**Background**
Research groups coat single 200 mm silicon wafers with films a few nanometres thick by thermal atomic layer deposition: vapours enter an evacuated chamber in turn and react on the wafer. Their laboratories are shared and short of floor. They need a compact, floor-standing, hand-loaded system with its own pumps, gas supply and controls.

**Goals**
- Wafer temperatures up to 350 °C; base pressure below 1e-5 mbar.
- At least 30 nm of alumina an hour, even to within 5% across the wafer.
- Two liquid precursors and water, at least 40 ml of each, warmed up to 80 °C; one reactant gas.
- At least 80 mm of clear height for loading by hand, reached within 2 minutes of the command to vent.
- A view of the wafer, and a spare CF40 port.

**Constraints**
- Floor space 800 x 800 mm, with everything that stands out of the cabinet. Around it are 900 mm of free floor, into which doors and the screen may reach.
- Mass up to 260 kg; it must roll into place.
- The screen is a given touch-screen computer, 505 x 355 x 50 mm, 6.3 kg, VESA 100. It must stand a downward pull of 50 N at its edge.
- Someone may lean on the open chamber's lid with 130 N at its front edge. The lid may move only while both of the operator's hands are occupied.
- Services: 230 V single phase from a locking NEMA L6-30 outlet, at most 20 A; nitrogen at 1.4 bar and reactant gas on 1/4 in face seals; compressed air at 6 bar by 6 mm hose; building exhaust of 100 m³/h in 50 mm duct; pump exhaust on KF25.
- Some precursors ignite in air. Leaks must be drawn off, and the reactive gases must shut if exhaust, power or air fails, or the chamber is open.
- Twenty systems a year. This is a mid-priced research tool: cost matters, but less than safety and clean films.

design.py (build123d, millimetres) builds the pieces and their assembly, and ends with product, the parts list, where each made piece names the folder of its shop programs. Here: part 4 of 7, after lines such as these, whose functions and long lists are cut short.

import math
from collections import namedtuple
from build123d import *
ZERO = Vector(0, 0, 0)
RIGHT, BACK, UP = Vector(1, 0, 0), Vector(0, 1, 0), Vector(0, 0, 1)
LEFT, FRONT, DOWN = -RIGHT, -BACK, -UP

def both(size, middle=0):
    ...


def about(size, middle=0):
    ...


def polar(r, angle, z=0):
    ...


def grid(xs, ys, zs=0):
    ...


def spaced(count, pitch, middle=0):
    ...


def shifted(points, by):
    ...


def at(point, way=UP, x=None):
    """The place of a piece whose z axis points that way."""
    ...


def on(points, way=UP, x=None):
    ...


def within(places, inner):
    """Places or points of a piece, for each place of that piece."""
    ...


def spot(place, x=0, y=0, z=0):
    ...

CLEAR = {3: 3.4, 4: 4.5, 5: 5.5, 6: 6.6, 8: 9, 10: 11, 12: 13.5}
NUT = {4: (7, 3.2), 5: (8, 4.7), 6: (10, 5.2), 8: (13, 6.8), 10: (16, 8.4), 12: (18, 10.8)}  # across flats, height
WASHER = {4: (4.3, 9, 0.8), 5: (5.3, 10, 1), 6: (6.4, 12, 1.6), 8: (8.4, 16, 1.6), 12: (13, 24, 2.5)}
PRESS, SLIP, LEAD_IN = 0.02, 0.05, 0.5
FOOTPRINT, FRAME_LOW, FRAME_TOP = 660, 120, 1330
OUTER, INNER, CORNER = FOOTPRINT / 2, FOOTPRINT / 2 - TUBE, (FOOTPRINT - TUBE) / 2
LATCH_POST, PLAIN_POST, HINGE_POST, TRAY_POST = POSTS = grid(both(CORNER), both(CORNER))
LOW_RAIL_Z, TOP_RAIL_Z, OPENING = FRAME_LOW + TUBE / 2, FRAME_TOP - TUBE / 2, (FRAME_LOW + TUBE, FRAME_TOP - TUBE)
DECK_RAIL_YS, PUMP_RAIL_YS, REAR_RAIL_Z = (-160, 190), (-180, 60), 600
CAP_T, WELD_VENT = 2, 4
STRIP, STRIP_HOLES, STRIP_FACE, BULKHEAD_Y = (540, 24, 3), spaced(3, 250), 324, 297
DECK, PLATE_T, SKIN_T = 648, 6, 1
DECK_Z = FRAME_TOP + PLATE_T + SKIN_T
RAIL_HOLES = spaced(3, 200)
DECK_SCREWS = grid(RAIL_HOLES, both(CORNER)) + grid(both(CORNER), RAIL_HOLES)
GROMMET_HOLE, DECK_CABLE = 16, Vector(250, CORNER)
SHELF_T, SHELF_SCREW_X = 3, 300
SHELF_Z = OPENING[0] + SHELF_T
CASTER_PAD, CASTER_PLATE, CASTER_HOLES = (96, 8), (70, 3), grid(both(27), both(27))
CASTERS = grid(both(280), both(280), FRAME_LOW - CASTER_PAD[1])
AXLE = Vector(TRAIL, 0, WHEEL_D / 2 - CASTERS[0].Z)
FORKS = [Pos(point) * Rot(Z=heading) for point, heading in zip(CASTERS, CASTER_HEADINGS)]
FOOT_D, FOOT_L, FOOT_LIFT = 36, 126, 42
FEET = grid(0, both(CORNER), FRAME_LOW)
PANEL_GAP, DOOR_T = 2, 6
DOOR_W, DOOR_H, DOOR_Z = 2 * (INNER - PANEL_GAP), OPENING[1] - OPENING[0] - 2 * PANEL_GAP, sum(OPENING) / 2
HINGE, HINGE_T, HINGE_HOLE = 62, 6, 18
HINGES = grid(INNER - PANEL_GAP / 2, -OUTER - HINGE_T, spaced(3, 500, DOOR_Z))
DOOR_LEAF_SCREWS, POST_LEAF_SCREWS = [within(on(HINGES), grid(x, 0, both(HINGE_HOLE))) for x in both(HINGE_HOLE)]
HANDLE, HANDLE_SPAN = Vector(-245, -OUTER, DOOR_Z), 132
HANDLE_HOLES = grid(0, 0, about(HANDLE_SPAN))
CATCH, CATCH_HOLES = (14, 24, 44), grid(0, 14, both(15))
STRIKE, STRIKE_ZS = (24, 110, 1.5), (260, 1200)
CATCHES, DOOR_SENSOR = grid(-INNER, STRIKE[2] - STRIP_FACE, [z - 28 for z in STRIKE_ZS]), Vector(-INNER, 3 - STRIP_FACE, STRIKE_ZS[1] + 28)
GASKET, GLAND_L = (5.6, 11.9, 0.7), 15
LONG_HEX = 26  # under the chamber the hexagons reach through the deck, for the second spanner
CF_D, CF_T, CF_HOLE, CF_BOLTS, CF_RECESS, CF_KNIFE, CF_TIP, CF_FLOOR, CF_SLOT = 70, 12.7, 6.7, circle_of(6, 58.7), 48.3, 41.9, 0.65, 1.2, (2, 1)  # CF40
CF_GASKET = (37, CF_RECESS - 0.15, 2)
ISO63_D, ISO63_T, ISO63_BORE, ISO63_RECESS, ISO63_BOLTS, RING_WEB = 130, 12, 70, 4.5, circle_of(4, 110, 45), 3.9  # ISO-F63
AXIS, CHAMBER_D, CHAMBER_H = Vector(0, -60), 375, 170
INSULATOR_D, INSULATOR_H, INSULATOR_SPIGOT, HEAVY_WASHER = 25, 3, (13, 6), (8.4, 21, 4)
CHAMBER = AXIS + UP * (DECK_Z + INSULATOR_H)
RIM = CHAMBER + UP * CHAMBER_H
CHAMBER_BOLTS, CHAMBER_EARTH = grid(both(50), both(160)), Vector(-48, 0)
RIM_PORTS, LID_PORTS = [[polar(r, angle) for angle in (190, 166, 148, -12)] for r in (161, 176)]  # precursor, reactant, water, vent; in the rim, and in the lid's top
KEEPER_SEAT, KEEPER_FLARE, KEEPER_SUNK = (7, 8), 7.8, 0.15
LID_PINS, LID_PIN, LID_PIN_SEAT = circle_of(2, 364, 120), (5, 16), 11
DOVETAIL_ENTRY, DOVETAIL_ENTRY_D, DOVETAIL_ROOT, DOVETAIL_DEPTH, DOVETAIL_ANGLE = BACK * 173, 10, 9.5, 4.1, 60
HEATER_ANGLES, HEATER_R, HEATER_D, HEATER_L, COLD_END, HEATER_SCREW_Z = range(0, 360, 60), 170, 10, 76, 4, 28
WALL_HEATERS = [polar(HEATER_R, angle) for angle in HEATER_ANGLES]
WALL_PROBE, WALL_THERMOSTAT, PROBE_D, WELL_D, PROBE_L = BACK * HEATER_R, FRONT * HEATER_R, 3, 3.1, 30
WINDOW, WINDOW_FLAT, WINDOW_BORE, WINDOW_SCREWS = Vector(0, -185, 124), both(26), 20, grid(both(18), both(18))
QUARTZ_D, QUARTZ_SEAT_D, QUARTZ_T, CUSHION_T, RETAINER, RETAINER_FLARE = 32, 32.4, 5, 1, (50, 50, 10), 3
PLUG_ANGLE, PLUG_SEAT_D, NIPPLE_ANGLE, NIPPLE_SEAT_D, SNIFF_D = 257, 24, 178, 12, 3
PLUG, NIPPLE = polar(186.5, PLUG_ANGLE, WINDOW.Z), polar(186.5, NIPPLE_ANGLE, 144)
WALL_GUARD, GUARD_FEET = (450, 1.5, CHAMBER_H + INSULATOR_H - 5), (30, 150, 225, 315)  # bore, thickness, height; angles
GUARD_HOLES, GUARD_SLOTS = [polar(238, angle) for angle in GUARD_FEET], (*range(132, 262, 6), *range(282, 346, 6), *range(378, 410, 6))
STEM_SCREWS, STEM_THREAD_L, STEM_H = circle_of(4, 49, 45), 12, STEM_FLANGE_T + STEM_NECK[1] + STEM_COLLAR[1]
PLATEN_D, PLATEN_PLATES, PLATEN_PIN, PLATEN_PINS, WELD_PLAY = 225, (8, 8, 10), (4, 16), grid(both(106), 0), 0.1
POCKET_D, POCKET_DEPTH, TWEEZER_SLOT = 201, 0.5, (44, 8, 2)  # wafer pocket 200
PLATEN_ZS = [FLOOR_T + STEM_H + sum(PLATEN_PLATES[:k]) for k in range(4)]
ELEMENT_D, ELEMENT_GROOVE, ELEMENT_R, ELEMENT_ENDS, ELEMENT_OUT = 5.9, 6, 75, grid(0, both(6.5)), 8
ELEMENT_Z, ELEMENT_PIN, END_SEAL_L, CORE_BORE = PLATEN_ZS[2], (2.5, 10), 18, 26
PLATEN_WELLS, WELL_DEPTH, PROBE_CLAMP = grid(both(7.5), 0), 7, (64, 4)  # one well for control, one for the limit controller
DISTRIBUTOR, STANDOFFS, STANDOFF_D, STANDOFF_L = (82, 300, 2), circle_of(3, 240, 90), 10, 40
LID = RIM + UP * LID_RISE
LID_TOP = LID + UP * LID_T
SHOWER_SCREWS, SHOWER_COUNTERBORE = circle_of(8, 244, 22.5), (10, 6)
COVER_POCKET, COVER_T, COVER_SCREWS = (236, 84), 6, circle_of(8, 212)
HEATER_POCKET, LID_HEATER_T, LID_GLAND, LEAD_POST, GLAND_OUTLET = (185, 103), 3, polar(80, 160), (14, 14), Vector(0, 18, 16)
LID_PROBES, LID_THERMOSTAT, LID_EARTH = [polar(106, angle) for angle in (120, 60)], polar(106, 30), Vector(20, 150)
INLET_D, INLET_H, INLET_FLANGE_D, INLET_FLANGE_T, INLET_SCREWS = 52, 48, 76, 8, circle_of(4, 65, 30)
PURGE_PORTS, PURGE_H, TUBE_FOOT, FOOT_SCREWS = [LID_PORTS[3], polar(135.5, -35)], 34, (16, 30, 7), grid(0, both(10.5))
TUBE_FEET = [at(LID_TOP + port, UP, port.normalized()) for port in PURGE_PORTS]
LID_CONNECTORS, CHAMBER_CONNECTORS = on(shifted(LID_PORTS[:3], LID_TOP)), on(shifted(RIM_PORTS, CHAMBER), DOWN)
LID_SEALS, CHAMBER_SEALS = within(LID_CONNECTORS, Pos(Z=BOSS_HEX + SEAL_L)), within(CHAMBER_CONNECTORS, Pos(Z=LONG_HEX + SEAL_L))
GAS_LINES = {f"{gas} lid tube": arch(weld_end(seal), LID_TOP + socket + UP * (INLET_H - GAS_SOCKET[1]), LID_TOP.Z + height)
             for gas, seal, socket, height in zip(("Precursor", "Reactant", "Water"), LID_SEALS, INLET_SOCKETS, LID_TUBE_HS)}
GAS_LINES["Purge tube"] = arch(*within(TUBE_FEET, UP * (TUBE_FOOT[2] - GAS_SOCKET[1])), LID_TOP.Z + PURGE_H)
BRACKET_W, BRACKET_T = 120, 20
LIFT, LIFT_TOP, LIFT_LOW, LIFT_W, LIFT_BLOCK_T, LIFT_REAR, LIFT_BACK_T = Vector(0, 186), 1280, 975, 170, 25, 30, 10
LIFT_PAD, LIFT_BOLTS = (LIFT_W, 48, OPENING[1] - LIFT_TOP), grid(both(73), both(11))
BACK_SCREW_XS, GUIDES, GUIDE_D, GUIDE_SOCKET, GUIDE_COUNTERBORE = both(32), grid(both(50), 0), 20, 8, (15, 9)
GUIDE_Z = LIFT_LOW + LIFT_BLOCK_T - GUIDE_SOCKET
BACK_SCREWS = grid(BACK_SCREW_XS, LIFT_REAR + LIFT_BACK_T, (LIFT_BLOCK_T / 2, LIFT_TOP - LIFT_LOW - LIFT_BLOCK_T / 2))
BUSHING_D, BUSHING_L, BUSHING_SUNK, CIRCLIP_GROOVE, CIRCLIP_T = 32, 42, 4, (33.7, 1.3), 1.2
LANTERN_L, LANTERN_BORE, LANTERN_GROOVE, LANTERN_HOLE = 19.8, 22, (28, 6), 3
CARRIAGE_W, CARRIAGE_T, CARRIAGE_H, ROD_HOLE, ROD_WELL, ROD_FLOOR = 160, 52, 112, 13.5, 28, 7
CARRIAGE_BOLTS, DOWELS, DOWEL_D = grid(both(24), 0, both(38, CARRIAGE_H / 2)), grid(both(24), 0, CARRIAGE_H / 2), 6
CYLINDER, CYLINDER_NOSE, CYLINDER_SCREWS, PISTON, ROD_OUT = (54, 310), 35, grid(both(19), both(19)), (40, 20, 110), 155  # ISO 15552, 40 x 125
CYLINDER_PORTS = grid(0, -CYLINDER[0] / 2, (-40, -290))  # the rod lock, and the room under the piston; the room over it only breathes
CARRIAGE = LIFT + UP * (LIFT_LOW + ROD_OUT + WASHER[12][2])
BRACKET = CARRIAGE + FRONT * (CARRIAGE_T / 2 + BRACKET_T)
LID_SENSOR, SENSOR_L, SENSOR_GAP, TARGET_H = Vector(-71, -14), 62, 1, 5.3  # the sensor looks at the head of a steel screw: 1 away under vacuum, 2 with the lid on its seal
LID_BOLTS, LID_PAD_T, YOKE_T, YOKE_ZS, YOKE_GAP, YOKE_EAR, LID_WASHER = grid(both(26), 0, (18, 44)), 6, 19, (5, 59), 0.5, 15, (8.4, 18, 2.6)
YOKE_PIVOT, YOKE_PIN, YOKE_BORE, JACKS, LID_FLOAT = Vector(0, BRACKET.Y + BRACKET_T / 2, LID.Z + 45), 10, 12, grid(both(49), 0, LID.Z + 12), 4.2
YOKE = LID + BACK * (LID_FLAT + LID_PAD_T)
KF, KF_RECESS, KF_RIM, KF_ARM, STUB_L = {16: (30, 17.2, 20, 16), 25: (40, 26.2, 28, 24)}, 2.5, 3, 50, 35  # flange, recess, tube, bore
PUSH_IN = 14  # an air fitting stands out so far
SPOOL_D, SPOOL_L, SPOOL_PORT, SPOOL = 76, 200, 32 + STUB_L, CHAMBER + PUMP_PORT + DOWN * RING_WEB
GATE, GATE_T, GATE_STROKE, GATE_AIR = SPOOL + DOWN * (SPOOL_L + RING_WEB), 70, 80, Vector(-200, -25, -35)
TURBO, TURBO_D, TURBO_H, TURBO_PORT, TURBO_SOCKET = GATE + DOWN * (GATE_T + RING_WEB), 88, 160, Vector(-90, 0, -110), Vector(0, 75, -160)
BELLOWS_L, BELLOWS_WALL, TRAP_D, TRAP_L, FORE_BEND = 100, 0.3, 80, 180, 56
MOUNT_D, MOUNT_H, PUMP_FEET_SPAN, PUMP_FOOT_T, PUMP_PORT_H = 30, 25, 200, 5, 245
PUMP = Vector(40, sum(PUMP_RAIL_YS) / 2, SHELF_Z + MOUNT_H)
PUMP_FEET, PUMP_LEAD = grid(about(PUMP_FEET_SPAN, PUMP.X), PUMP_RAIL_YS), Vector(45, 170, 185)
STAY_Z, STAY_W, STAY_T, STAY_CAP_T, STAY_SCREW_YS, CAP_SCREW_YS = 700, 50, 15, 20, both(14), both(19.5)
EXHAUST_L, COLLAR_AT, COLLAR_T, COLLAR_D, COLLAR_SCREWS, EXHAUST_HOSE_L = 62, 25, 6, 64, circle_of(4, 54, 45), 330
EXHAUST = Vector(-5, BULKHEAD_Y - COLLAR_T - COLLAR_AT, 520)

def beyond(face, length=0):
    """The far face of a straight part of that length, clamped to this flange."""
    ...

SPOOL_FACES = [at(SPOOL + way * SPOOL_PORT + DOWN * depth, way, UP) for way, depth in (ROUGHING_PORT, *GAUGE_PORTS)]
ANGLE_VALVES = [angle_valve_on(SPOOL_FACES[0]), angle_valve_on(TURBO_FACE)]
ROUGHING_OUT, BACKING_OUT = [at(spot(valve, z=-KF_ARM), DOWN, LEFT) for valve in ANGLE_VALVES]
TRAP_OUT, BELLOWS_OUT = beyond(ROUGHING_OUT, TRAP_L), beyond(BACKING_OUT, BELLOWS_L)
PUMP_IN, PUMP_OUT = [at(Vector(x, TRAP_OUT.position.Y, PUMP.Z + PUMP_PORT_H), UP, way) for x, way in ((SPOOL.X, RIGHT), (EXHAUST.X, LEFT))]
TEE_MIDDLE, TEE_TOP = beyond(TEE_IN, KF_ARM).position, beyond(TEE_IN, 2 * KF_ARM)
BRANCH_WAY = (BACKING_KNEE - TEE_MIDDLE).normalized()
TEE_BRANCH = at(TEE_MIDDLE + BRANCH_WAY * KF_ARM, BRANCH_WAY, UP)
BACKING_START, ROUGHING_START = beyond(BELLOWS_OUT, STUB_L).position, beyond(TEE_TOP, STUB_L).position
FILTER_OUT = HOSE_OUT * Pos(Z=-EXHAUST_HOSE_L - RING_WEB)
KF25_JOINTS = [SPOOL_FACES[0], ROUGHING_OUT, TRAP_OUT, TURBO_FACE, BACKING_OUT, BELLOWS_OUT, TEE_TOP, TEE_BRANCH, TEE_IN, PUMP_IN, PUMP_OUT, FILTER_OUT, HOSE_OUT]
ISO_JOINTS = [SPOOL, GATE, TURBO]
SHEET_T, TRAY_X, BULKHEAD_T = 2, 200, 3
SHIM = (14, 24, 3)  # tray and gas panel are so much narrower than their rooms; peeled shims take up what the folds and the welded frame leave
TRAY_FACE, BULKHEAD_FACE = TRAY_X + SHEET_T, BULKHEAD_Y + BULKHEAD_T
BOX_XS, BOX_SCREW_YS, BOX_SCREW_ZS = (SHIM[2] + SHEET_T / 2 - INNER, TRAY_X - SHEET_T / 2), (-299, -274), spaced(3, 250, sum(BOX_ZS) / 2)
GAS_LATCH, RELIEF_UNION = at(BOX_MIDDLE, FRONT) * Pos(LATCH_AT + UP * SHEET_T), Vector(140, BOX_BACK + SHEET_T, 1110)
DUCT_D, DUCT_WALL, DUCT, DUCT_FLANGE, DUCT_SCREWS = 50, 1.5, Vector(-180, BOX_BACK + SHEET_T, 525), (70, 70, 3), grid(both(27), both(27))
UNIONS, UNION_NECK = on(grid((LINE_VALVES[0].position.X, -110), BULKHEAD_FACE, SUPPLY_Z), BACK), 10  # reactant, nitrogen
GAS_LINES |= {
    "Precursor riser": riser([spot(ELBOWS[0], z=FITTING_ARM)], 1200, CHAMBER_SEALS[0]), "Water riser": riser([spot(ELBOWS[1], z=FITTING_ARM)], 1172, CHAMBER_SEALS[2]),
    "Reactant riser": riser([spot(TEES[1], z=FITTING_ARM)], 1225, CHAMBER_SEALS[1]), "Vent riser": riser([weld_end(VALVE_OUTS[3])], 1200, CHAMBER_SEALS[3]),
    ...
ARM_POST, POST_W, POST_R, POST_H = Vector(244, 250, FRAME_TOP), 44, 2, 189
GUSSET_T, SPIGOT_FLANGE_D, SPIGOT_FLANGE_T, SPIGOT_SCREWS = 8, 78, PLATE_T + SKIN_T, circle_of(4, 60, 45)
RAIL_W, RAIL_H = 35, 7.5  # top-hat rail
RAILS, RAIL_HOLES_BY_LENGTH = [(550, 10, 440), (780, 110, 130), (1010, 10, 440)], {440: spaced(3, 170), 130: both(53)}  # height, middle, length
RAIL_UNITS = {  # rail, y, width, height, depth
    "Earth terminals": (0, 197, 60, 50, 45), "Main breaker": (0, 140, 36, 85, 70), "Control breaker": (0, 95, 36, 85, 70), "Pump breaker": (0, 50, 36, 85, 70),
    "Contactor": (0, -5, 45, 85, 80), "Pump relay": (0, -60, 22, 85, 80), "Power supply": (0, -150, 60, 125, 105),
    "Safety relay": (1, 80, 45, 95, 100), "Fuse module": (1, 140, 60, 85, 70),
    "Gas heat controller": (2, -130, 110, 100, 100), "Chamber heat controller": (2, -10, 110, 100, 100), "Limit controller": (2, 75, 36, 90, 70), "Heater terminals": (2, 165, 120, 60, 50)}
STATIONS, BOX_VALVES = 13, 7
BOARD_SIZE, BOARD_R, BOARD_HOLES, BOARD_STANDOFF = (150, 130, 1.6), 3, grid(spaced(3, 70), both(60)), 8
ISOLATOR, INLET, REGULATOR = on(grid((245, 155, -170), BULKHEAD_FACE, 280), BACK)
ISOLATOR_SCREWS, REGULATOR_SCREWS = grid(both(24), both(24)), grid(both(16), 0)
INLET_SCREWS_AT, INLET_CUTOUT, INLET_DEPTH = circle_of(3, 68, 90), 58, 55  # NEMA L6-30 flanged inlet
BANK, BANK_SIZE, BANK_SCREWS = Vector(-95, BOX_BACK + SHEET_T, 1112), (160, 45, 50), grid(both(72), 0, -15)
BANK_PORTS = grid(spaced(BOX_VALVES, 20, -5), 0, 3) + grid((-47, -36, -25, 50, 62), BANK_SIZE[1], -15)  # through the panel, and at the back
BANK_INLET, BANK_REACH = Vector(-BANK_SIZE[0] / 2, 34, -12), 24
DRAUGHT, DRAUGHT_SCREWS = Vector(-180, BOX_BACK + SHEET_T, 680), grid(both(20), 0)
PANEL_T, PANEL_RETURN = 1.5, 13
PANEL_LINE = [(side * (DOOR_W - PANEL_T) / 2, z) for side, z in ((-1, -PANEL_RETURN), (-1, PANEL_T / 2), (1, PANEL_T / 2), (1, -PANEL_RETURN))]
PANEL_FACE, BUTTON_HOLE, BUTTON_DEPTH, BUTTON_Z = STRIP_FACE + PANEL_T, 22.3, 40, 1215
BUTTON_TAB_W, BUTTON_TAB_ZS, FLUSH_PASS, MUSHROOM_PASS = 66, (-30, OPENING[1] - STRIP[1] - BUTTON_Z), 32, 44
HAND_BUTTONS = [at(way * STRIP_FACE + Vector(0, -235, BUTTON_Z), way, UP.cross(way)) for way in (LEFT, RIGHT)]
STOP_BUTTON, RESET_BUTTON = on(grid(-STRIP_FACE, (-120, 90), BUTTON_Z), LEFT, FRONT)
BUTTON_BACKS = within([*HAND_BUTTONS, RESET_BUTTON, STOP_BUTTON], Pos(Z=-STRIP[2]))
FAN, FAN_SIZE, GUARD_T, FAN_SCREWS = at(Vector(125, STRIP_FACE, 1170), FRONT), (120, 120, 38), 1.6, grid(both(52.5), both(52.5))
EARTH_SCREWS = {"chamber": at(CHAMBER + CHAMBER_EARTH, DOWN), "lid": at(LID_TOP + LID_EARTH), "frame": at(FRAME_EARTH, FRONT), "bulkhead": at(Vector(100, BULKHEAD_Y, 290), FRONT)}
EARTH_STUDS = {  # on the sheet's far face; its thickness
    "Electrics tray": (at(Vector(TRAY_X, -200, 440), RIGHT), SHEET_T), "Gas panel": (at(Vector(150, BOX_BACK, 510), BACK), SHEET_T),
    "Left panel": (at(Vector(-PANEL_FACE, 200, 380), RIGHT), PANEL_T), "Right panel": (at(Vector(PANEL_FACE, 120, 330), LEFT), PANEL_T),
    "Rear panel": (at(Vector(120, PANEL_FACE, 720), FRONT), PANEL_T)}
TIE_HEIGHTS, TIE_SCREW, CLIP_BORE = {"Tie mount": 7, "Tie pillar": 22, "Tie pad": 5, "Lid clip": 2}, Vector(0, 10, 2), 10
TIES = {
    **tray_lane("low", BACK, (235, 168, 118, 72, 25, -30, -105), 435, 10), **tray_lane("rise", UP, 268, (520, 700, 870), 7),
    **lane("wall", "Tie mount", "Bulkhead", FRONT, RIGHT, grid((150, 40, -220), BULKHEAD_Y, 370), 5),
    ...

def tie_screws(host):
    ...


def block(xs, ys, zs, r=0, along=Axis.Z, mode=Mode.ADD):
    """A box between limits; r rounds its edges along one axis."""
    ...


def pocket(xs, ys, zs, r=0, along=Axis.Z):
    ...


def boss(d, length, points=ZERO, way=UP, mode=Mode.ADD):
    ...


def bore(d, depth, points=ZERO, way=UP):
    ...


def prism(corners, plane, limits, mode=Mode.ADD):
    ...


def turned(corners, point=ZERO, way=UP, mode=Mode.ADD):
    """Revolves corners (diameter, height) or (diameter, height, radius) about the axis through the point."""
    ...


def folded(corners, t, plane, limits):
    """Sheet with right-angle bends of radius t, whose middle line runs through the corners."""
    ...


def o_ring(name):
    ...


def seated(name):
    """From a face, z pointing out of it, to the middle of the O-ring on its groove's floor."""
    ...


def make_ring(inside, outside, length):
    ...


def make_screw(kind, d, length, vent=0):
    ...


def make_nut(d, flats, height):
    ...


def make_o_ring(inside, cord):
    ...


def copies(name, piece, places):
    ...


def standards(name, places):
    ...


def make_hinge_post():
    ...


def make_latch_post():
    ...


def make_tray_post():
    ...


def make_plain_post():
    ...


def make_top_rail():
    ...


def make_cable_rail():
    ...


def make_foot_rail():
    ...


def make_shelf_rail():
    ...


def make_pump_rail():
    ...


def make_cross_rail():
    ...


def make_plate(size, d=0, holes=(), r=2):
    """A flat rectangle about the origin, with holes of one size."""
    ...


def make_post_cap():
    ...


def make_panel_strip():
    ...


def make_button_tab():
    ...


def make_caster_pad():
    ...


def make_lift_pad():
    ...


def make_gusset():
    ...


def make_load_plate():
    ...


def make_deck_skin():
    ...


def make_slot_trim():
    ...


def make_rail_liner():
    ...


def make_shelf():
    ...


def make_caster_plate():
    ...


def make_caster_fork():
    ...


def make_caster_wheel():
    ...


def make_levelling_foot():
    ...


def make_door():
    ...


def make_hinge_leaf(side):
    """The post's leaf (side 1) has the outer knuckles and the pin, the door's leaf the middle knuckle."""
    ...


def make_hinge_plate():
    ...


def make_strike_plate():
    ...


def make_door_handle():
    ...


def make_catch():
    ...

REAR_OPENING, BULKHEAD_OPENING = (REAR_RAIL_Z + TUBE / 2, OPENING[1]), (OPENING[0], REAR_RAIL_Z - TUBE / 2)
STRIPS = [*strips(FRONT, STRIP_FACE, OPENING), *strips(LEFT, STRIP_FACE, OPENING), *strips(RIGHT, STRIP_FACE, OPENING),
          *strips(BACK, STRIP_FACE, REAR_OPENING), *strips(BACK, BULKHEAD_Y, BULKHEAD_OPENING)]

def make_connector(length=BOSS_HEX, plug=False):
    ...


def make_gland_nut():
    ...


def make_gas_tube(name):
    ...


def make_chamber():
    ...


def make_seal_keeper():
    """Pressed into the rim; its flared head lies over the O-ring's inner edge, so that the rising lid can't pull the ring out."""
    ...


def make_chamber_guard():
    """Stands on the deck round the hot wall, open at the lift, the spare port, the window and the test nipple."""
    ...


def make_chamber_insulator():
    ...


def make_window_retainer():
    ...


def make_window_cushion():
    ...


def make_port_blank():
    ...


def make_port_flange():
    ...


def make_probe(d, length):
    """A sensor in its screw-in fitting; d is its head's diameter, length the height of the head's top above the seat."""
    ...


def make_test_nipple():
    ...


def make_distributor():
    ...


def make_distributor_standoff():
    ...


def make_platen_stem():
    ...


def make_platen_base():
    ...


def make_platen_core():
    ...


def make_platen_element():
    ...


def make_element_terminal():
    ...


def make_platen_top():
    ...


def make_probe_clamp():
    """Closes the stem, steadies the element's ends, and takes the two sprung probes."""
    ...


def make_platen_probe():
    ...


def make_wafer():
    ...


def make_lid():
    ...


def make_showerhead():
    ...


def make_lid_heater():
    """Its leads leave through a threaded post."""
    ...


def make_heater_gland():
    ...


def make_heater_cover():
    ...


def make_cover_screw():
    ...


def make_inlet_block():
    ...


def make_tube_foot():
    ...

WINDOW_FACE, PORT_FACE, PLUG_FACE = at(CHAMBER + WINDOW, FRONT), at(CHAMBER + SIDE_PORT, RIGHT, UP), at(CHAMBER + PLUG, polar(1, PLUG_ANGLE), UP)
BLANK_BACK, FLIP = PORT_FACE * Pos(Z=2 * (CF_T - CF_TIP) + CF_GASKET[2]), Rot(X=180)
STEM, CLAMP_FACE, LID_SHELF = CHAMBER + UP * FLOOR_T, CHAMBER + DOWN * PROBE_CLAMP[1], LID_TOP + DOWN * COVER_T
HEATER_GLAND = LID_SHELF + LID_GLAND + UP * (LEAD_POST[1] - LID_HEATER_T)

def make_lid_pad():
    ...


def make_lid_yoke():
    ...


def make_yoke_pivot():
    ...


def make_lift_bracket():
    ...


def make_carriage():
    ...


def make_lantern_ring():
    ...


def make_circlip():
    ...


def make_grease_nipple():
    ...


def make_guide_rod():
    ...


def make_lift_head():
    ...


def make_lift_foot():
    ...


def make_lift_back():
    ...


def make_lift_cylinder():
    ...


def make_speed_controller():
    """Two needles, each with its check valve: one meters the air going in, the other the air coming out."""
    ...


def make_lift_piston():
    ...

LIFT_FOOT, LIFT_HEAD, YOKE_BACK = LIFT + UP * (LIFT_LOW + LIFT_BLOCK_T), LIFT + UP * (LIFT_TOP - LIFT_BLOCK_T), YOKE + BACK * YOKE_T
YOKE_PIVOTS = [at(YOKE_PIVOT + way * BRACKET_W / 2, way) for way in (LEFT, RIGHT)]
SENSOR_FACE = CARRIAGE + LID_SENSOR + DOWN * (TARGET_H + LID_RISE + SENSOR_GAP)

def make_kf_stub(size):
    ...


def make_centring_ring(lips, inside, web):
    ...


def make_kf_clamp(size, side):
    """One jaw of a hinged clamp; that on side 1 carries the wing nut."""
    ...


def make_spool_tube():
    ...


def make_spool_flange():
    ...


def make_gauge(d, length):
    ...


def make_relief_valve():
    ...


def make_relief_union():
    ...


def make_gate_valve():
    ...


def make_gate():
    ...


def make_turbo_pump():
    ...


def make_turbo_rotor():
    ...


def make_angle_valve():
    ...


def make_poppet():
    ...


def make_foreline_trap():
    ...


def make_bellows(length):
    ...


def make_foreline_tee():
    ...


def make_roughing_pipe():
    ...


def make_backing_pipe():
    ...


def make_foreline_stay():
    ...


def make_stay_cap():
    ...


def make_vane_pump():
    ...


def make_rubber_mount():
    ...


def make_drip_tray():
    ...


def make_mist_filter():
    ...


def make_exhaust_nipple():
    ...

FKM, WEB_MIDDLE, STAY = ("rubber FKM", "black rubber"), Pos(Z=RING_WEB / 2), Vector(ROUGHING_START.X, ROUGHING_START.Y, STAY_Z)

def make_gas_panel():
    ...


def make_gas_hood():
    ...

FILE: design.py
def make_top_hat_rail(length):
    half = [(13.5, 0), (13.5, RAIL_H - 1), (RAIL_W / 2, RAIL_H - 1), (RAIL_W / 2, RAIL_H), (12.5, RAIL_H), (12.5, 1)]
    with BuildPart() as rail:
        prism(half + [(-y, z) for y, z in reversed(half)], Plane.YZ, about(length))
        bore(CLEAR[4], 1, grid(RAIL_HOLES_BY_LENGTH[length], 0))
    return rail.part


def unit_place(name):
    rail, y, *_ = RAIL_UNITS[name]
    return at(Vector(TRAY_FACE, y, RAILS[rail][0]), RIGHT)


def make_rail_unit(name):
    width, height, depth = RAIL_UNITS[name][2:]
    with BuildPart() as unit:
        block(about(width), about(height), (4, depth - 8))
        block(about(width), about(45), (4, depth))
        pocket(about(width), about(RAIL_W), (RAIL_H - 1, RAIL_H))
        pocket(about(width), about(RAIL_W - 1), (0, RAIL_H))
    return unit.part


def make_interface_board():
    return make_plate(BOARD_SIZE, 3.2, BOARD_HOLES, BOARD_R)


def make_bulkhead():
    height = BULKHEAD_OPENING[1] - BULKHEAD_OPENING[0]
    holes = [(CLEAR[5], within(STRIPS[8:], grid(STRIP_HOLES, 0))), (DUCT_D + 1, [DUCT]), (KF[25][0] + 1, [EXHAUST]), (14.5, within([*UNIONS, REGULATOR], ZERO)),
             (CLEAR[4], within(at(EXHAUST, BACK), COLLAR_SCREWS) + within(REGULATOR, REGULATOR_SCREWS)), (5, [EARTH_SCREWS["bulkhead"].position]),
             (4, within(ISOLATOR, ISOLATOR_SCREWS) + within(INLET, INLET_SCREWS_AT) + tie_screws("Bulkhead")), (INLET_CUTOUT, [INLET.position])]
    with BuildPart() as bulkhead:
        block(about(DOOR_W), about(height - 2 * PANEL_GAP), (0, BULKHEAD_T), 3)
        for d, points in holes:
            bore(d, BULKHEAD_T, [Vector(p.X, p.Y) for p in within(BULKHEAD.inverse(), points)])
        switch = spot(BULKHEAD.inverse() * ISOLATOR)
        pocket(about(41, switch.X), about(41, switch.Y), (0, BULKHEAD_T), 2)
    return bulkhead.part


def make_isolator():
    with BuildPart() as isolator:
        add(make_plate((64, 64, 4), CLEAR[4], ISOLATOR_SCREWS, 5))
        block(both(20), both(20), (-55, 0), 3)
        boss(44, 12)
        block(both(6), both(24), (12, 27), 3)
    return isolator.part


def make_mains_inlet():
    with BuildPart() as inlet:
        turned([(0, -INLET_DEPTH), (44, -INLET_DEPTH), (44, -32), (INLET_CUTOUT - 0.6, -32), (INLET_CUTOUT - 0.6, 0), (78, 0), (78, 4), (52, 4), (52, -26), (0, -26)])
        bore(CLEAR[4], 4, INLET_SCREWS_AT)
        with Locations(DOWN * 15), PolarLocations(12.5, 3, 90):
            Box(1.8, 10, 22)
    return inlet.part

def make_air_regulator():
    with BuildPart() as regulator:
        block(both(22), both(22), (-BULKHEAD_T - 44, -BULKHEAD_T), 4, Axis.Y)
        boss(38, 85, DOWN * 25, BACK)  # filter bowl
        boss(28, 55, DOWN * 25, FRONT)  # knob
        boss(14, 2 * PUSH_IN + BULKHEAD_T + 44, UP * PUSH_IN, DOWN)
        bore(6, 12, UP * PUSH_IN, DOWN)
        bore(4, 8, shifted(REGULATOR_SCREWS, DOWN * BULKHEAD_T), DOWN)
    return regulator.part


def make_solenoid_bank():
    w, t, h = BANK_SIZE
    with BuildPart() as bank:
        block(about(w), (0, t), (-h / 2, 0))
        block(about(w), (0, 15), about(h))
        for x in spaced(STATIONS, 11):
            block(about(10, x), (15, t), (0, h / 2))
        boss(9, BANK_REACH, BANK_PORTS[:BOX_VALVES], FRONT)
        boss(9, PUSH_IN, BANK_PORTS[BOX_VALVES:], BACK)
        boss(12, PUSH_IN, BANK_INLET, LEFT)
        bore(4, 8, BANK_SCREWS, BACK)
    return bank.part


def make_draught_switch():
    with BuildPart() as switch:
        boss(60, 36, way=BACK)
        boss(6, 14, way=FRONT)
        bore(4, 8, DRAUGHT_SCREWS, BACK)
    return switch.part


def panel_place(way, opening):
    return at(way * STRIP_FACE + UP * sum(opening) / 2, way, UP.cross(way))


def panel_sheet(name, way, opening, *holes):
    height, inverse = opening[1] - opening[0], panel_place(way, opening).inverse()
    folded(PANEL_LINE, PANEL_T, Plane.XZ, about(height - 2 * PANEL_GAP))
    bore(CLEAR[5], PANEL_T, grid(STRIP_HOLES, about(height - STRIP[1])))
    for d, places in ((5, EARTH_STUDS[name][0]), *holes):
        bore(d, PANEL_T, [Vector(p.X, p.Y) for p in within(inverse, within(places, ZERO))])


def make_left_panel():
    with BuildPart() as panel:
        panel_sheet("Left panel", LEFT, OPENING, (FLUSH_PASS, [HAND_BUTTONS[0], RESET_BUTTON]), (MUSHROOM_PASS, STOP_BUTTON))
    return panel.part


def make_right_panel():
    with BuildPart() as panel:
        panel_sheet("Right panel", RIGHT, OPENING, (FLUSH_PASS, HAND_BUTTONS[1]))
    return panel.part


def make_rear_panel():
    fan = spot(panel_place(BACK, REAR_OPENING).inverse() * FAN)
    with BuildPart() as panel:
        panel_sheet("Rear panel", BACK, REAR_OPENING, (CLEAR[4], within(FAN, on(FAN_SCREWS))))
        for y in spaced(11, 10):  # the fan's finger guard
            pocket(both(round(math.sqrt(57 ** 2 - y ** 2)), fan.X), about(6, fan.Y + y), (0, PANEL_T), 2)
    return panel.part


def make_button(head):
    """head: the corners of what stands outside the tab."""
    with BuildPart() as button:
        turned([(0, -BUTTON_DEPTH), (20, -BUTTON_DEPTH), (20, -14), (22, -14), (22, 0), *head])
    return button.part


def make_fan():
    with BuildPart() as fan:
        add(make_plate(FAN_SIZE, 4, FAN_SCREWS, 6))
        bore(116, FAN_SIZE[2])
        for xs, ys in ((both(59), both(3)), (both(3), both(59))):
            block(xs, ys, (0, 3))
        boss(44, 4)
        boss(8, 24)
    return fan.part


def make_fan_guard():
    with BuildPart() as guard:
        for d in range(24, 121, 16):
            add(make_ring(d - 4, d, GUARD_T))
        with Locations(*[Rot(Z=angle) * Pos(Z=GUARD_T / 2) for angle in both(45)]):
            Box(2 * FAN_SCREWS[0].length, 3, GUARD_T)
        boss(9, GUARD_T, FAN_SCREWS)
        bore(CLEAR[4], GUARD_T, FAN_SCREWS)
    return guard.part


def make_impeller():
    with BuildPart() as impeller:
        turned([(8.1, 4.1), (46, 4.1), (46, 35), (0, 35), (0, 24.1), (8.1, 24.1)])
        with Locations(*[Rot(Z=360 * k / 7) * Pos(37, 0, 20) * Rot(X=45) for k in range(7)]):
            Box(36, 28, 1.5)
    return impeller.part


BULKHEAD = at(Vector(0, BULKHEAD_Y, sum(BULKHEAD_OPENING) / 2), BACK, LEFT)
PANEL_PAINT, FAN_UNIT = ("aluminium 5052-H32", "black paint"), "fan 120 x 38 with M4 inserts, brushless motor 24 V 4 W"
FLUSH_HEAD, MUSHROOM = [(28, 0), (26, 3), (19, 3), (19, 2), (0, 2)], [(30, 0), (30, 10), (22, 10), (22, 18), (40, 18), (40, 30, 8), (0, 30)]


# ================================================================ what holds the wiring
def tie_bridge(height):
    block(both(5), both(4), (0, height), 1)
    pocket(both(2.5), both(4), (height - 3, height - 1.2))


def make_tie_mount(kind):
    with BuildPart() as mount:
        block(both(5), (-4, TIE_SCREW.Y + 5), (0, TIE_SCREW.Z), 1)
        tie_bridge(TIE_HEIGHTS[kind])
        bore(CLEAR[4], TIE_SCREW.Z, TIE_SCREW, DOWN)
    return mount.part


def make_tie_pad():
    with BuildPart() as pad:
        add(make_plate((19, 19, 1.5)))
        tie_bridge(TIE_HEIGHTS["Tie pad"])
    return pad.part


def make_lid_clip():
    end = Vector(-5, 0, TIE_HEIGHTS["Lid clip"] + CLIP_BORE / 2)
    with BuildPart() as clip:
        block(both(5), (0, TIE_SCREW.Y + 5), (0, TIE_SCREW.Z))
        boss(CLIP_BORE + 2.4, 10, end, RIGHT)
        bore(CLIP_BORE, 10, end, RIGHT)
        bore(CLEAR[4], TIE_SCREW.Z, TIE_SCREW, DOWN)
    return clip.part


SCREWED_TIES = [tie for tie in TIES.values() if tie.kind != "Tie pad"]


if __name__ == "__main__":
    assembly = Compound(children=[
        *copies("Hinge post", make_hinge_post(), HINGE_POST),  # Hinge post
        *copies("Latch post", make_latch_post(), LATCH_POST),  # Latch post
        *copies("Tray post", make_tray_post(), TRAY_POST),  # Tray post
        *copies("Plain post", make_plain_post(), PLAIN_POST),  # Plain post
        *copies("Post cap", make_post_cap(), shifted(POSTS, UP * (FRAME_TOP - CAP_T))),  # Post cap
        *copies("Top rail", make_top_rail(), [Vector(0, -CORNER, TOP_RAIL_Z), *on(grid(both(CORNER), 0, TOP_RAIL_Z), UP, BACK)]),  # Top rail
        *copies("Cable rail", make_cable_rail(), Vector(0, CORNER, TOP_RAIL_Z)),  # Cable rail
        *copies("Foot rail", make_foot_rail(), grid(0, both(CORNER), LOW_RAIL_Z)),  # Foot rail
        *copies("Shelf rail", make_shelf_rail(), [at(Vector(side * CORNER, 0, LOW_RAIL_Z), UP, BACK * side) for side in both(1)]),  # Shelf rail
        *copies("Pump rail", make_pump_rail(), grid(0, PUMP_RAIL_YS, LOW_RAIL_Z)),  # Pump rail
        *copies("Cross rail", make_cross_rail(), [*grid(0, DECK_RAIL_YS, TOP_RAIL_Z), Vector(0, CORNER, REAR_RAIL_Z)]),  # Cross rail
        *copies("Panel strip", make_panel_strip(), STRIPS),  # Panel strip
        *copies("Button tab", make_button_tab(), BUTTON_BACKS),  # Button tab
        *copies("Caster pad", make_caster_pad(), CASTERS),  # Caster pad
        *copies("Lift pad", make_lift_pad(), LIFT + UP * LIFT_TOP),  # Lift pad
        *copies("Gusset", make_gusset(), Vector(ARM_POST.X, ARM_POST.Y, FRAME_TOP - GUSSET_T)),  # Gusset
        *standards("Weld nut", on(FEET, DOWN)),  # Weld nut
        *standards("Foot nut", on(shifted(FEET, DOWN * NUT[10][1]), DOWN)),  # Foot nut
        *copies("Levelling foot", make_levelling_foot(), grid(0, both(CORNER), FOOT_LIFT)),  # Levelling foot
        *copies("Caster plate", make_caster_plate(), CASTERS),  # Caster plate
        *copies("Caster fork", make_caster_fork(), FORKS),  # Caster fork
        *copies("Caster wheel", make_caster_wheel(), within(FORKS, Pos(AXLE))),  # Caster wheel
        *standards("Caster screw", on(within(on(shifted(CASTERS, DOWN * CASTER_PLATE[1])), CASTER_HOLES), DOWN)),  # Caster screw
        *copies("Shelf", make_shelf(), UP * OPENING[0]),  # Shelf
        *standards("Shelf screw", grid(both(SHELF_SCREW_X), RAIL_HOLES, SHELF_Z)),  # Shelf screw
        *copies("Load plate", make_load_plate(), UP * FRAME_TOP),  # Load plate
        *standards("Deck screw", shifted(DECK_SCREWS, UP * (FRAME_TOP + PLATE_T))),  # Deck screw
        *copies("Deck skin", make_deck_skin(), UP * (FRAME_TOP + PLATE_T)),  # Deck skin
        *copies("Rail liner", make_rail_liner(), at(DECK_CABLE + UP * DECK_Z, DOWN)),  # Rail liner
        *copies("Slot trim", make_slot_trim(), UP * FRAME_TOP),  # Slot trim
        *copies("Door", make_door(), at(Vector(0, -STRIP_FACE, DOOR_Z), FRONT)),  # Door
        *copies("Post leaf", make_hinge_leaf(1), HINGES),  # Post leaf
        *copies("Door leaf", make_hinge_leaf(-1), HINGES),  # Door leaf
        *copies("Hinge plate", make_hinge_plate(), on(shifted(HINGES, Vector(-HINGE_HOLE, HINGE_T + DOOR_T)), BACK)),  # Hinge plate
        *standards("Hinge screw", on(POST_LEAF_SCREWS, FRONT)),  # Hinge screw
        *standards("Door screw", on(DOOR_LEAF_SCREWS, FRONT)),  # Door screw
        *copies("Door handle", make_door_handle(), HANDLE),  # Door handle
        *standards("Handle screw", on(shifted(HANDLE_HOLES, HANDLE + BACK * DOOR_T), BACK)),  # Handle screw
        *copies("Strike plate", make_strike_plate(), on(grid(STRIKE[0] / 2 + 1 - DOOR_W / 2, -STRIP_FACE, STRIKE_ZS), BACK)),  # Strike plate
        *copies("Catch", make_catch(), CATCHES),  # Catch
        *copies("Door sensor", make_catch(), DOOR_SENSOR),  # Door sensor
        *standards("Catch screw", on(shifted(within(on([*CATCHES, DOOR_SENSOR]), CATCH_HOLES), RIGHT * CATCH[0]), RIGHT)),  # Catch screw
        *copies("Chamber", make_chamber(), CHAMBER),  # Chamber
        *copies("Chamber insulator", make_chamber_insulator(), shifted(CHAMBER_BOLTS, AXIS + UP * DECK_Z)),  # Chamber insulator
        *copies("Chamber washer", make_ring(*HEAVY_WASHER), on(shifted(CHAMBER_BOLTS, AXIS + UP * FRAME_TOP), DOWN)),  # Chamber washer
        *standards("Chamber bolt", on(shifted(CHAMBER_BOLTS, AXIS + UP * (FRAME_TOP - HEAVY_WASHER[2])), DOWN)),  # Chamber bolt
        *copies("Chamber guard", make_chamber_guard(), AXIS + UP * DECK_Z),  # Chamber guard
        *standards("Guard screw", shifted(GUARD_HOLES, AXIS + UP * (DECK_Z + WALL_GUARD[1]))),  # Guard screw
        *standards("Lid seal", RIM + UP * (o_ring("Lid seal")[1] / 2 - DOVETAIL_DEPTH)),  # Lid seal
        *standards("Rim seal", within(on(shifted(RIM_PORTS, RIM)), seated("Rim seal"))),  # Rim seal
        *copies("Seal keeper", make_seal_keeper(), shifted(RIM_PORTS, RIM + DOWN * KEEPER_SEAT[1])),  # Seal keeper
        *standards("Lid pin", shifted(LID_PINS, RIM + DOWN * LID_PIN_SEAT)),  # Lid pin
        *copies("Wall heater", make_ring(0, HEATER_D - SLIP, HEATER_L + COLD_END), shifted(WALL_HEATERS, CHAMBER + DOWN * COLD_END)),  # Wall heater
        *standards("Heater screw", [at(CHAMBER + polar(HEATER_R + (HEATER_D - SLIP) / 2 + 16, angle, HEATER_SCREW_Z), polar(1, angle), UP) for angle in HEATER_ANGLES]),  # Heater screw
        *copies("Wall thermocouple", make_probe(6, 42), at(CHAMBER + WALL_PROBE, DOWN)),  # Wall thermocouple
        *copies("Wall thermostat", make_probe(14, 42), at(CHAMBER + WALL_THERMOSTAT, DOWN)),  # Wall thermostat
        *copies("Chamber connector", make_connector(LONG_HEX), CHAMBER_CONNECTORS),  # Chamber connector
        *copies("Lid connector", make_connector(), LID_CONNECTORS),  # Lid connector
        *copies("Port plug", make_connector(plug=True), PLUG_FACE),  # Port plug
        *standards("Boss seal", within([*CHAMBER_CONNECTORS, PLUG_FACE, *LID_CONNECTORS], FLIP * seated("Boss seal"))),  # Boss seal
        *copies("Test nipple", make_test_nipple(), at(CHAMBER + NIPPLE, polar(1, NIPPLE_ANGLE), UP)),  # Test nipple
        *standards("Window seal", WINDOW_FACE * Pos(Z=-QUARTZ_T - CUSHION_T) * seated("Window seal")),  # Window seal
        *copies("Window", make_ring(0, QUARTZ_D, QUARTZ_T), WINDOW_FACE * Pos(Z=-QUARTZ_T - CUSHION_T)),  # Window
        *copies("Window cushion", make_window_cushion(), WINDOW_FACE * Pos(Z=-CUSHION_T)),  # Window cushion
        *copies("Window retainer", make_window_retainer(), WINDOW_FACE),  # Window retainer
        *standards("Window screw", within(WINDOW_FACE * Pos(Z=RETAINER[2]), on(WINDOW_SCREWS))),  # Window screw
        *standards("Port seal", PORT_FACE * FLIP * seated("Port seal")),  # Port seal
        *copies("Port flange", make_port_flange(), PORT_FACE),  # Port flange
        *copies("Copper gasket", make_ring(*CF_GASKET), PORT_FACE * Pos(Z=CF_T - CF_TIP)),  # Copper gasket
        *copies("Port blank", make_port_blank(), BLANK_BACK * FLIP),  # Port blank
        *standards("Port bolt", within(BLANK_BACK, on(CF_BOLTS))),  # Port bolt
        *copies("Distributor standoff", make_distributor_standoff(), shifted(STANDOFFS, STEM)),  # Distributor standoff
        *copies("Distributor", make_distributor(), STEM + UP * STANDOFF_L),  # Distributor
        *copies("Distributor screw", make_screw("ISO4762", 5, 50, vent=1.2), shifted(STANDOFFS, STEM + UP * (STANDOFF_L + DISTRIBUTOR[2]))),  # Distributor screw
        *copies("Platen stem", make_platen_stem(), STEM),  # Platen stem
        *copies("Platen base", make_platen_base(), CHAMBER + UP * PLATEN_ZS[0]),  # Platen base
        *copies("Platen core", make_platen_core(), CHAMBER + UP * PLATEN_ZS[1]),  # Platen core
        *copies("Platen top", make_platen_top(), CHAMBER + UP * PLATEN_ZS[2]),  # Platen top
        *standards("Platen pin", shifted(PLATEN_PINS, CHAMBER + UP * (PLATEN_ZS[1] + (PLATEN_PLATES[1] - PLATEN_PIN[1]) / 2))),  # Platen pin
        *copies("Platen element", make_platen_element(), CHAMBER + UP * ELEMENT_Z),  # Platen element
        *copies("Element terminal", make_element_terminal(), on(shifted(ELEMENT_ENDS, CHAMBER + DOWN * ELEMENT_OUT), DOWN)),  # Element terminal
        *standards("Stem seal", at(STEM, DOWN) * seated("Stem seal")),  # Stem seal
        *copies("Probe clamp", make_probe_clamp(), CLAMP_FACE),  # Probe clamp
        *standards("Stem screw", on(shifted(STEM_SCREWS, CLAMP_FACE), DOWN)),  # Stem screw
        *copies("Platen probe", make_platen_probe(), at(CLAMP_FACE + PLATEN_WELLS[0], DOWN)),  # Platen probe
        *copies("Limit probe", make_platen_probe(), at(CLAMP_FACE + PLATEN_WELLS[1], DOWN)),  # Limit probe
        *copies("Wafer", make_wafer(), CHAMBER + UP * (PLATEN_ZS[3] - POCKET_DEPTH)),  # Wafer
        *copies("Lid", make_lid(), LID),  # Lid
        *copies("Showerhead", make_showerhead(), LID),  # Showerhead
        *copies("Showerhead screw", make_screw("ISO4762", 5, 16, vent=1.2), on(shifted(SHOWER_SCREWS, LID + UP * SHOWER_COUNTERBORE[1]), DOWN)),  # Showerhead screw
        *copies("Lid heater", make_lid_heater(), LID_SHELF + DOWN * LID_HEATER_T),  # Lid heater
        *copies("Heater gland", make_heater_gland(), HEATER_GLAND),  # Heater gland
        *copies("Heater cover", make_heater_cover(), LID_SHELF),  # Heater cover
        *copies("Cover screw", make_cover_screw(), shifted(COVER_SCREWS, LID_TOP)),  # Cover screw
        *copies("Lid thermocouple", make_probe(6, 42), shifted(LID_PROBES, LID_SHELF)),  # Lid thermocouple
        *copies("Lid thermostat", make_probe(14, 42), LID_SHELF + LID_THERMOSTAT),  # Lid thermostat
        *copies("Inlet block", make_inlet_block(), LID_TOP),  # Inlet block
        *standards("Inlet seal", at(LID_TOP, DOWN) * seated("Inlet seal")),  # Inlet seal
        *standards("Inlet screw", shifted(INLET_SCREWS, LID_TOP + UP * INLET_FLANGE_T)),  # Inlet screw
        *copies("Lid gasket", make_ring(*GASKET), LID_SEALS),  # Lid gasket
        *copies("Lid nut", make_gland_nut(), within(LID_SEALS, Pos(Z=GASKET[2]))),  # Lid nut
        *copies("Precursor lid tube", make_gas_tube("Precursor lid tube"), GAS_LINES["Precursor lid tube"][0]),  # Precursor lid tube
        *copies("Reactant lid tube", make_gas_tube("Reactant lid tube"), GAS_LINES["Reactant lid tube"][0]),  # Reactant lid tube
        *copies("Water lid tube", make_gas_tube("Water lid tube"), GAS_LINES["Water lid tube"][0]),  # Water lid tube
        *copies("Purge tube", make_gas_tube("Purge tube"), GAS_LINES["Purge tube"][0]),  # Purge tube
        *copies("Tube foot", make_tube_foot(), TUBE_FEET),  # Tube foot
        *standards("Foot seal", within(TUBE_FEET, FLIP * seated("Foot seal"))),  # Foot seal
        *standards("Foot screw", within(TUBE_FEET, shifted(FOOT_SCREWS, UP * TUBE_FOOT[2]))),  # Foot screw
        *copies("Lid pad", make_lid_pad(), at(YOKE + UP * sum(YOKE_ZS) / 2, FRONT)),  # Lid pad
        *copies("Lid yoke", make_lid_yoke(), YOKE),  # Lid yoke
        *copies("Lid washer", make_ring(*LID_WASHER), on(shifted(LID_BOLTS, YOKE_BACK), BACK)),  # Lid washer
        *standards("Lid bolt", on(shifted(LID_BOLTS, YOKE_BACK + BACK * LID_WASHER[2]), BACK)),  # Lid bolt
        *copies("Yoke bush", make_ring(YOKE_PIN + SLIP, YOKE_BORE, YOKE_EAR), within(YOKE_PIVOTS, Pos(Z=YOKE_GAP))),  # Yoke bush
        *copies("Yoke pivot", make_yoke_pivot(), YOKE_PIVOTS),  # Yoke pivot
        *standards("Jack screw", on(shifted(JACKS, BACK * (YOKE_BACK.Y + 30)), BACK)),  # Jack screw
        *standards("Jack nut", on(shifted(JACKS, BACK * (BRACKET.Y + BRACKET_T)), BACK)),  # Jack nut
        *copies("Lift bracket", make_lift_bracket(), BRACKET),  # Lift bracket
        *copies("Carriage", make_carriage(), CARRIAGE),  # Carriage
        *standards("Carriage bolt", on(shifted(CARRIAGE_BOLTS, BRACKET), FRONT)),  # Carriage bolt
        *standards("Carriage dowel", on(shifted(DOWELS, BRACKET + BACK), BACK)),  # Carriage dowel
        *copies("Ball bushing", make_ring(GUIDE_D + 0.04, BUSHING_D, BUSHING_L), [CARRIAGE + guide + UP * z for z in (BUSHING_SUNK, BUSHING_SUNK + BUSHING_L + LANTERN_L) for guide in GUIDES]),  # Ball bushing
        *copies("Lantern ring", make_lantern_ring(), shifted(GUIDES, CARRIAGE + UP * (BUSHING_SUNK + BUSHING_L))),  # Lantern ring
        *copies("Circlip", make_circlip(), [CARRIAGE + guide + UP * z for z in (BUSHING_SUNK - CIRCLIP_T, CARRIAGE_H - BUSHING_SUNK) for guide in GUIDES]),  # Circlip
        *copies("Grease nipple", make_grease_nipple(), [at(CARRIAGE + way * CARRIAGE_W / 2 + UP * CARRIAGE_H / 2, way) for way in (LEFT, RIGHT)]),  # Grease nipple
        *standards("Rod washer", [CARRIAGE + DOWN * WASHER[12][2], CARRIAGE + UP * ROD_FLOOR]),  # Rod washer
        *standards("Rod nut", CARRIAGE + UP * (ROD_FLOOR + WASHER[12][2])),  # Rod nut
        *standards("Sensor target", at(CARRIAGE + LID_SENSOR, DOWN)),  # Sensor target
        *copies("Lid sensor", make_ring(0, 12, SENSOR_L), at(SENSOR_FACE, DOWN)),  # Lid sensor
        *copies("Sensor nut", make_nut(12, 17, 4), LIFT_FOOT + LID_SENSOR),  # Sensor nut
        *copies("Guide rod", make_guide_rod(), shifted(GUIDES, LIFT + UP * GUIDE_Z)),  # Guide rod
        *standards("Guide screw", [*on(shifted(GUIDES, LIFT + UP * (LIFT_LOW + GUIDE_COUNTERBORE[1])), DOWN), *shifted(GUIDES, LIFT + UP * (LIFT_TOP - GUIDE_COUNTERBORE[1]))]),  # Guide screw
        *copies("Lift head", make_lift_head(), LIFT_HEAD),  # Lift head
        *copies("Lift foot", make_lift_foot(), LIFT_FOOT),  # Lift foot
        *copies("Lift back", make_lift_back(), LIFT + UP * LIFT_LOW),  # Lift back
        *standards("Back screw", on(shifted(BACK_SCREWS, LIFT + UP * LIFT_LOW), BACK)),  # Back screw
        *standards("Lift bolt", on(shifted(LIFT_BOLTS, LIFT_HEAD + UP * GUIDE_COUNTERBORE[1]), DOWN)),  # Lift bolt
        *copies("Lift cylinder", make_lift_cylinder(), LIFT + UP * LIFT_LOW),  # Lift cylinder
        *copies("Lift piston", make_lift_piston(), LIFT + UP * LIFT_LOW),  # Lift piston
        *copies("Speed controller", make_speed_controller(), LIFT + UP * LIFT_LOW + CYLINDER_PORTS[1]),  # Speed controller
        *standards("Cylinder screw", shifted(CYLINDER_SCREWS, LIFT_FOOT)),  # Cylinder screw
        *copies("Spool tube", make_spool_tube(), SPOOL + DOWN * (SPOOL_L - ISO63_T / 2)),  # Spool tube
        *copies("Spool flange", make_spool_flange(), [at(SPOOL, DOWN), SPOOL + DOWN * SPOOL_L]),  # Spool flange
        *copies("KF16 stub", make_kf_stub(16), within(SPOOL_FACES[1:], FLIP)),  # KF16 stub
        *copies("KF25 stub", make_kf_stub(25), [SPOOL_FACES[0] * FLIP, *map(beyond, (TRAP_OUT, TEE_TOP, BELLOWS_OUT, TEE_BRANCH))]),  # KF25 stub
        *copies("ISO ring", make_centring_ring(ISO63_BORE - 0.3, 66, 76), ISO_JOINTS),  # ISO ring
        *copies("ISO seal", make_o_ring(76, 5.3), within(on(ISO_JOINTS), WEB_MIDDLE)),  # ISO seal

        *standards("Flange bolt", within([at(SPOOL, DOWN), at(SPOOL + DOWN * SPOOL_L), at(TURBO, DOWN)], on(shifted(ISO63_BOLTS, UP * ISO63_T)))),  # Flange bolt
        *copies("KF16 ring", make_centring_ring(17, 15, 18), SPOOL_FACES[1:]),  # KF16 ring
        *copies("KF16 seal", make_o_ring(18, 5), within(SPOOL_FACES[1:], WEB_MIDDLE)),  # KF16 seal
        *copies("KF16 clamp", make_kf_clamp(16, 1), within(SPOOL_FACES[1:], WEB_MIDDLE)),  # KF16 clamp
        *copies("KF16 clamp jaw", make_kf_clamp(16, -1), within(SPOOL_FACES[1:], WEB_MIDDLE)),  # KF16 clamp jaw
        *copies("KF25 ring", make_centring_ring(26, 24, 28), KF25_JOINTS),  # KF25 ring
        *copies("KF25 seal", make_o_ring(28, 5), within(KF25_JOINTS, WEB_MIDDLE)),  # KF25 seal
        *copies("KF25 clamp", make_kf_clamp(25, 1), within(KF25_JOINTS, WEB_MIDDLE)),  # KF25 clamp
        *copies("KF25 clamp jaw", make_kf_clamp(25, -1), within(KF25_JOINTS, WEB_MIDDLE)),  # KF25 clamp jaw
        *copies("Process gauge", make_gauge(64, 125), beyond(SPOOL_FACES[1])),  # Process gauge
        *copies("Vacuum gauge", make_gauge(50, 70), beyond(SPOOL_FACES[2])),  # Vacuum gauge
        *copies("Relief valve", make_relief_valve(), beyond(SPOOL_FACES[3])),  # Relief valve
        *copies("Relief union", make_relief_union(), at(RELIEF_UNION, BACK)),  # Relief union
        *copies("Relief nut", make_nut(12, 17, 4), at(RELIEF_UNION + FRONT * SHEET_T, FRONT)),  # Relief nut
        *copies("Gate valve", make_gate_valve(), GATE),  # Gate valve
        *copies("Gate", make_gate(), GATE),  # Gate
        *copies("Turbo pump", make_turbo_pump(), TURBO),  # Turbo pump
        *copies("Turbo rotor", make_turbo_rotor(), TURBO),  # Turbo rotor
        *copies("Angle valve", make_angle_valve(), ANGLE_VALVES),  # Angle valve
        *copies("Poppet", make_poppet(), ANGLE_VALVES),  # Poppet
        *copies("Foreline trap", make_foreline_trap(), beyond(ROUGHING_OUT)),  # Foreline trap
        *copies("Bellows", make_bellows(BELLOWS_L), [beyond(BACKING_OUT), beyond(PUMP_IN)]),  # Bellows
        *copies("Foreline tee", make_foreline_tee(), at(TEE_MIDDLE, UP, BRANCH_WAY)),  # Foreline tee
        *copies("Roughing pipe", make_roughing_pipe(), ROUGHING_START),  # Roughing pipe
        *copies("Backing pipe", make_backing_pipe(), BACKING_START),  # Backing pipe
        *copies("Foreline stay", make_foreline_stay(), STAY),  # Foreline stay
        *copies("Stay cap", make_stay_cap(), STAY),  # Stay cap
        *standards("Stay screw", on(grid(TRAY_FACE, [STAY.Y + y for y in STAY_SCREW_YS], STAY_Z), RIGHT)),  # Stay screw
        *standards("Stay cap screw", on(shifted(grid(-STAY_CAP_T, CAP_SCREW_YS), STAY), LEFT)),  # Stay cap screw
        *copies("Vane pump", make_vane_pump(), PUMP),  # Vane pump
        *copies("Rubber mount", make_rubber_mount(), shifted(PUMP_FEET, UP * SHELF_Z)),  # Rubber mount
        *standards("Pump screw", shifted(PUMP_FEET, UP * (PUMP.Z + PUMP_FOOT_T))),  # Pump screw
        *copies("Drip tray", make_drip_tray(), PUMP + DOWN * MOUNT_H),  # Drip tray
        *copies("Mist filter", make_mist_filter(), beyond(PUMP_OUT).position),  # Mist filter
        *copies("Exhaust hose", make_bellows(EXHAUST_HOSE_L), beyond(FILTER_OUT)),  # Exhaust hose
        *copies("Exhaust nipple", make_exhaust_nipple(), at(EXHAUST, BACK)),  # Exhaust nipple
        *standards("Nipple screw", within(at(EXHAUST, BACK), on(shifted(COLLAR_SCREWS, UP * (COLLAR_AT + COLLAR_T + BULKHEAD_T))))),  # Nipple screw
        *copies("Gas panel", make_gas_panel(), ZERO),  # Gas panel
        *standards("Box screw", on(grid(SHIM[2] + SHEET_T - INNER, BOX_SCREW_YS[0], BOX_SCREW_ZS), RIGHT)),  # Box screw
        *copies("Gas hood", make_gas_hood(), ZERO),  # Gas hood
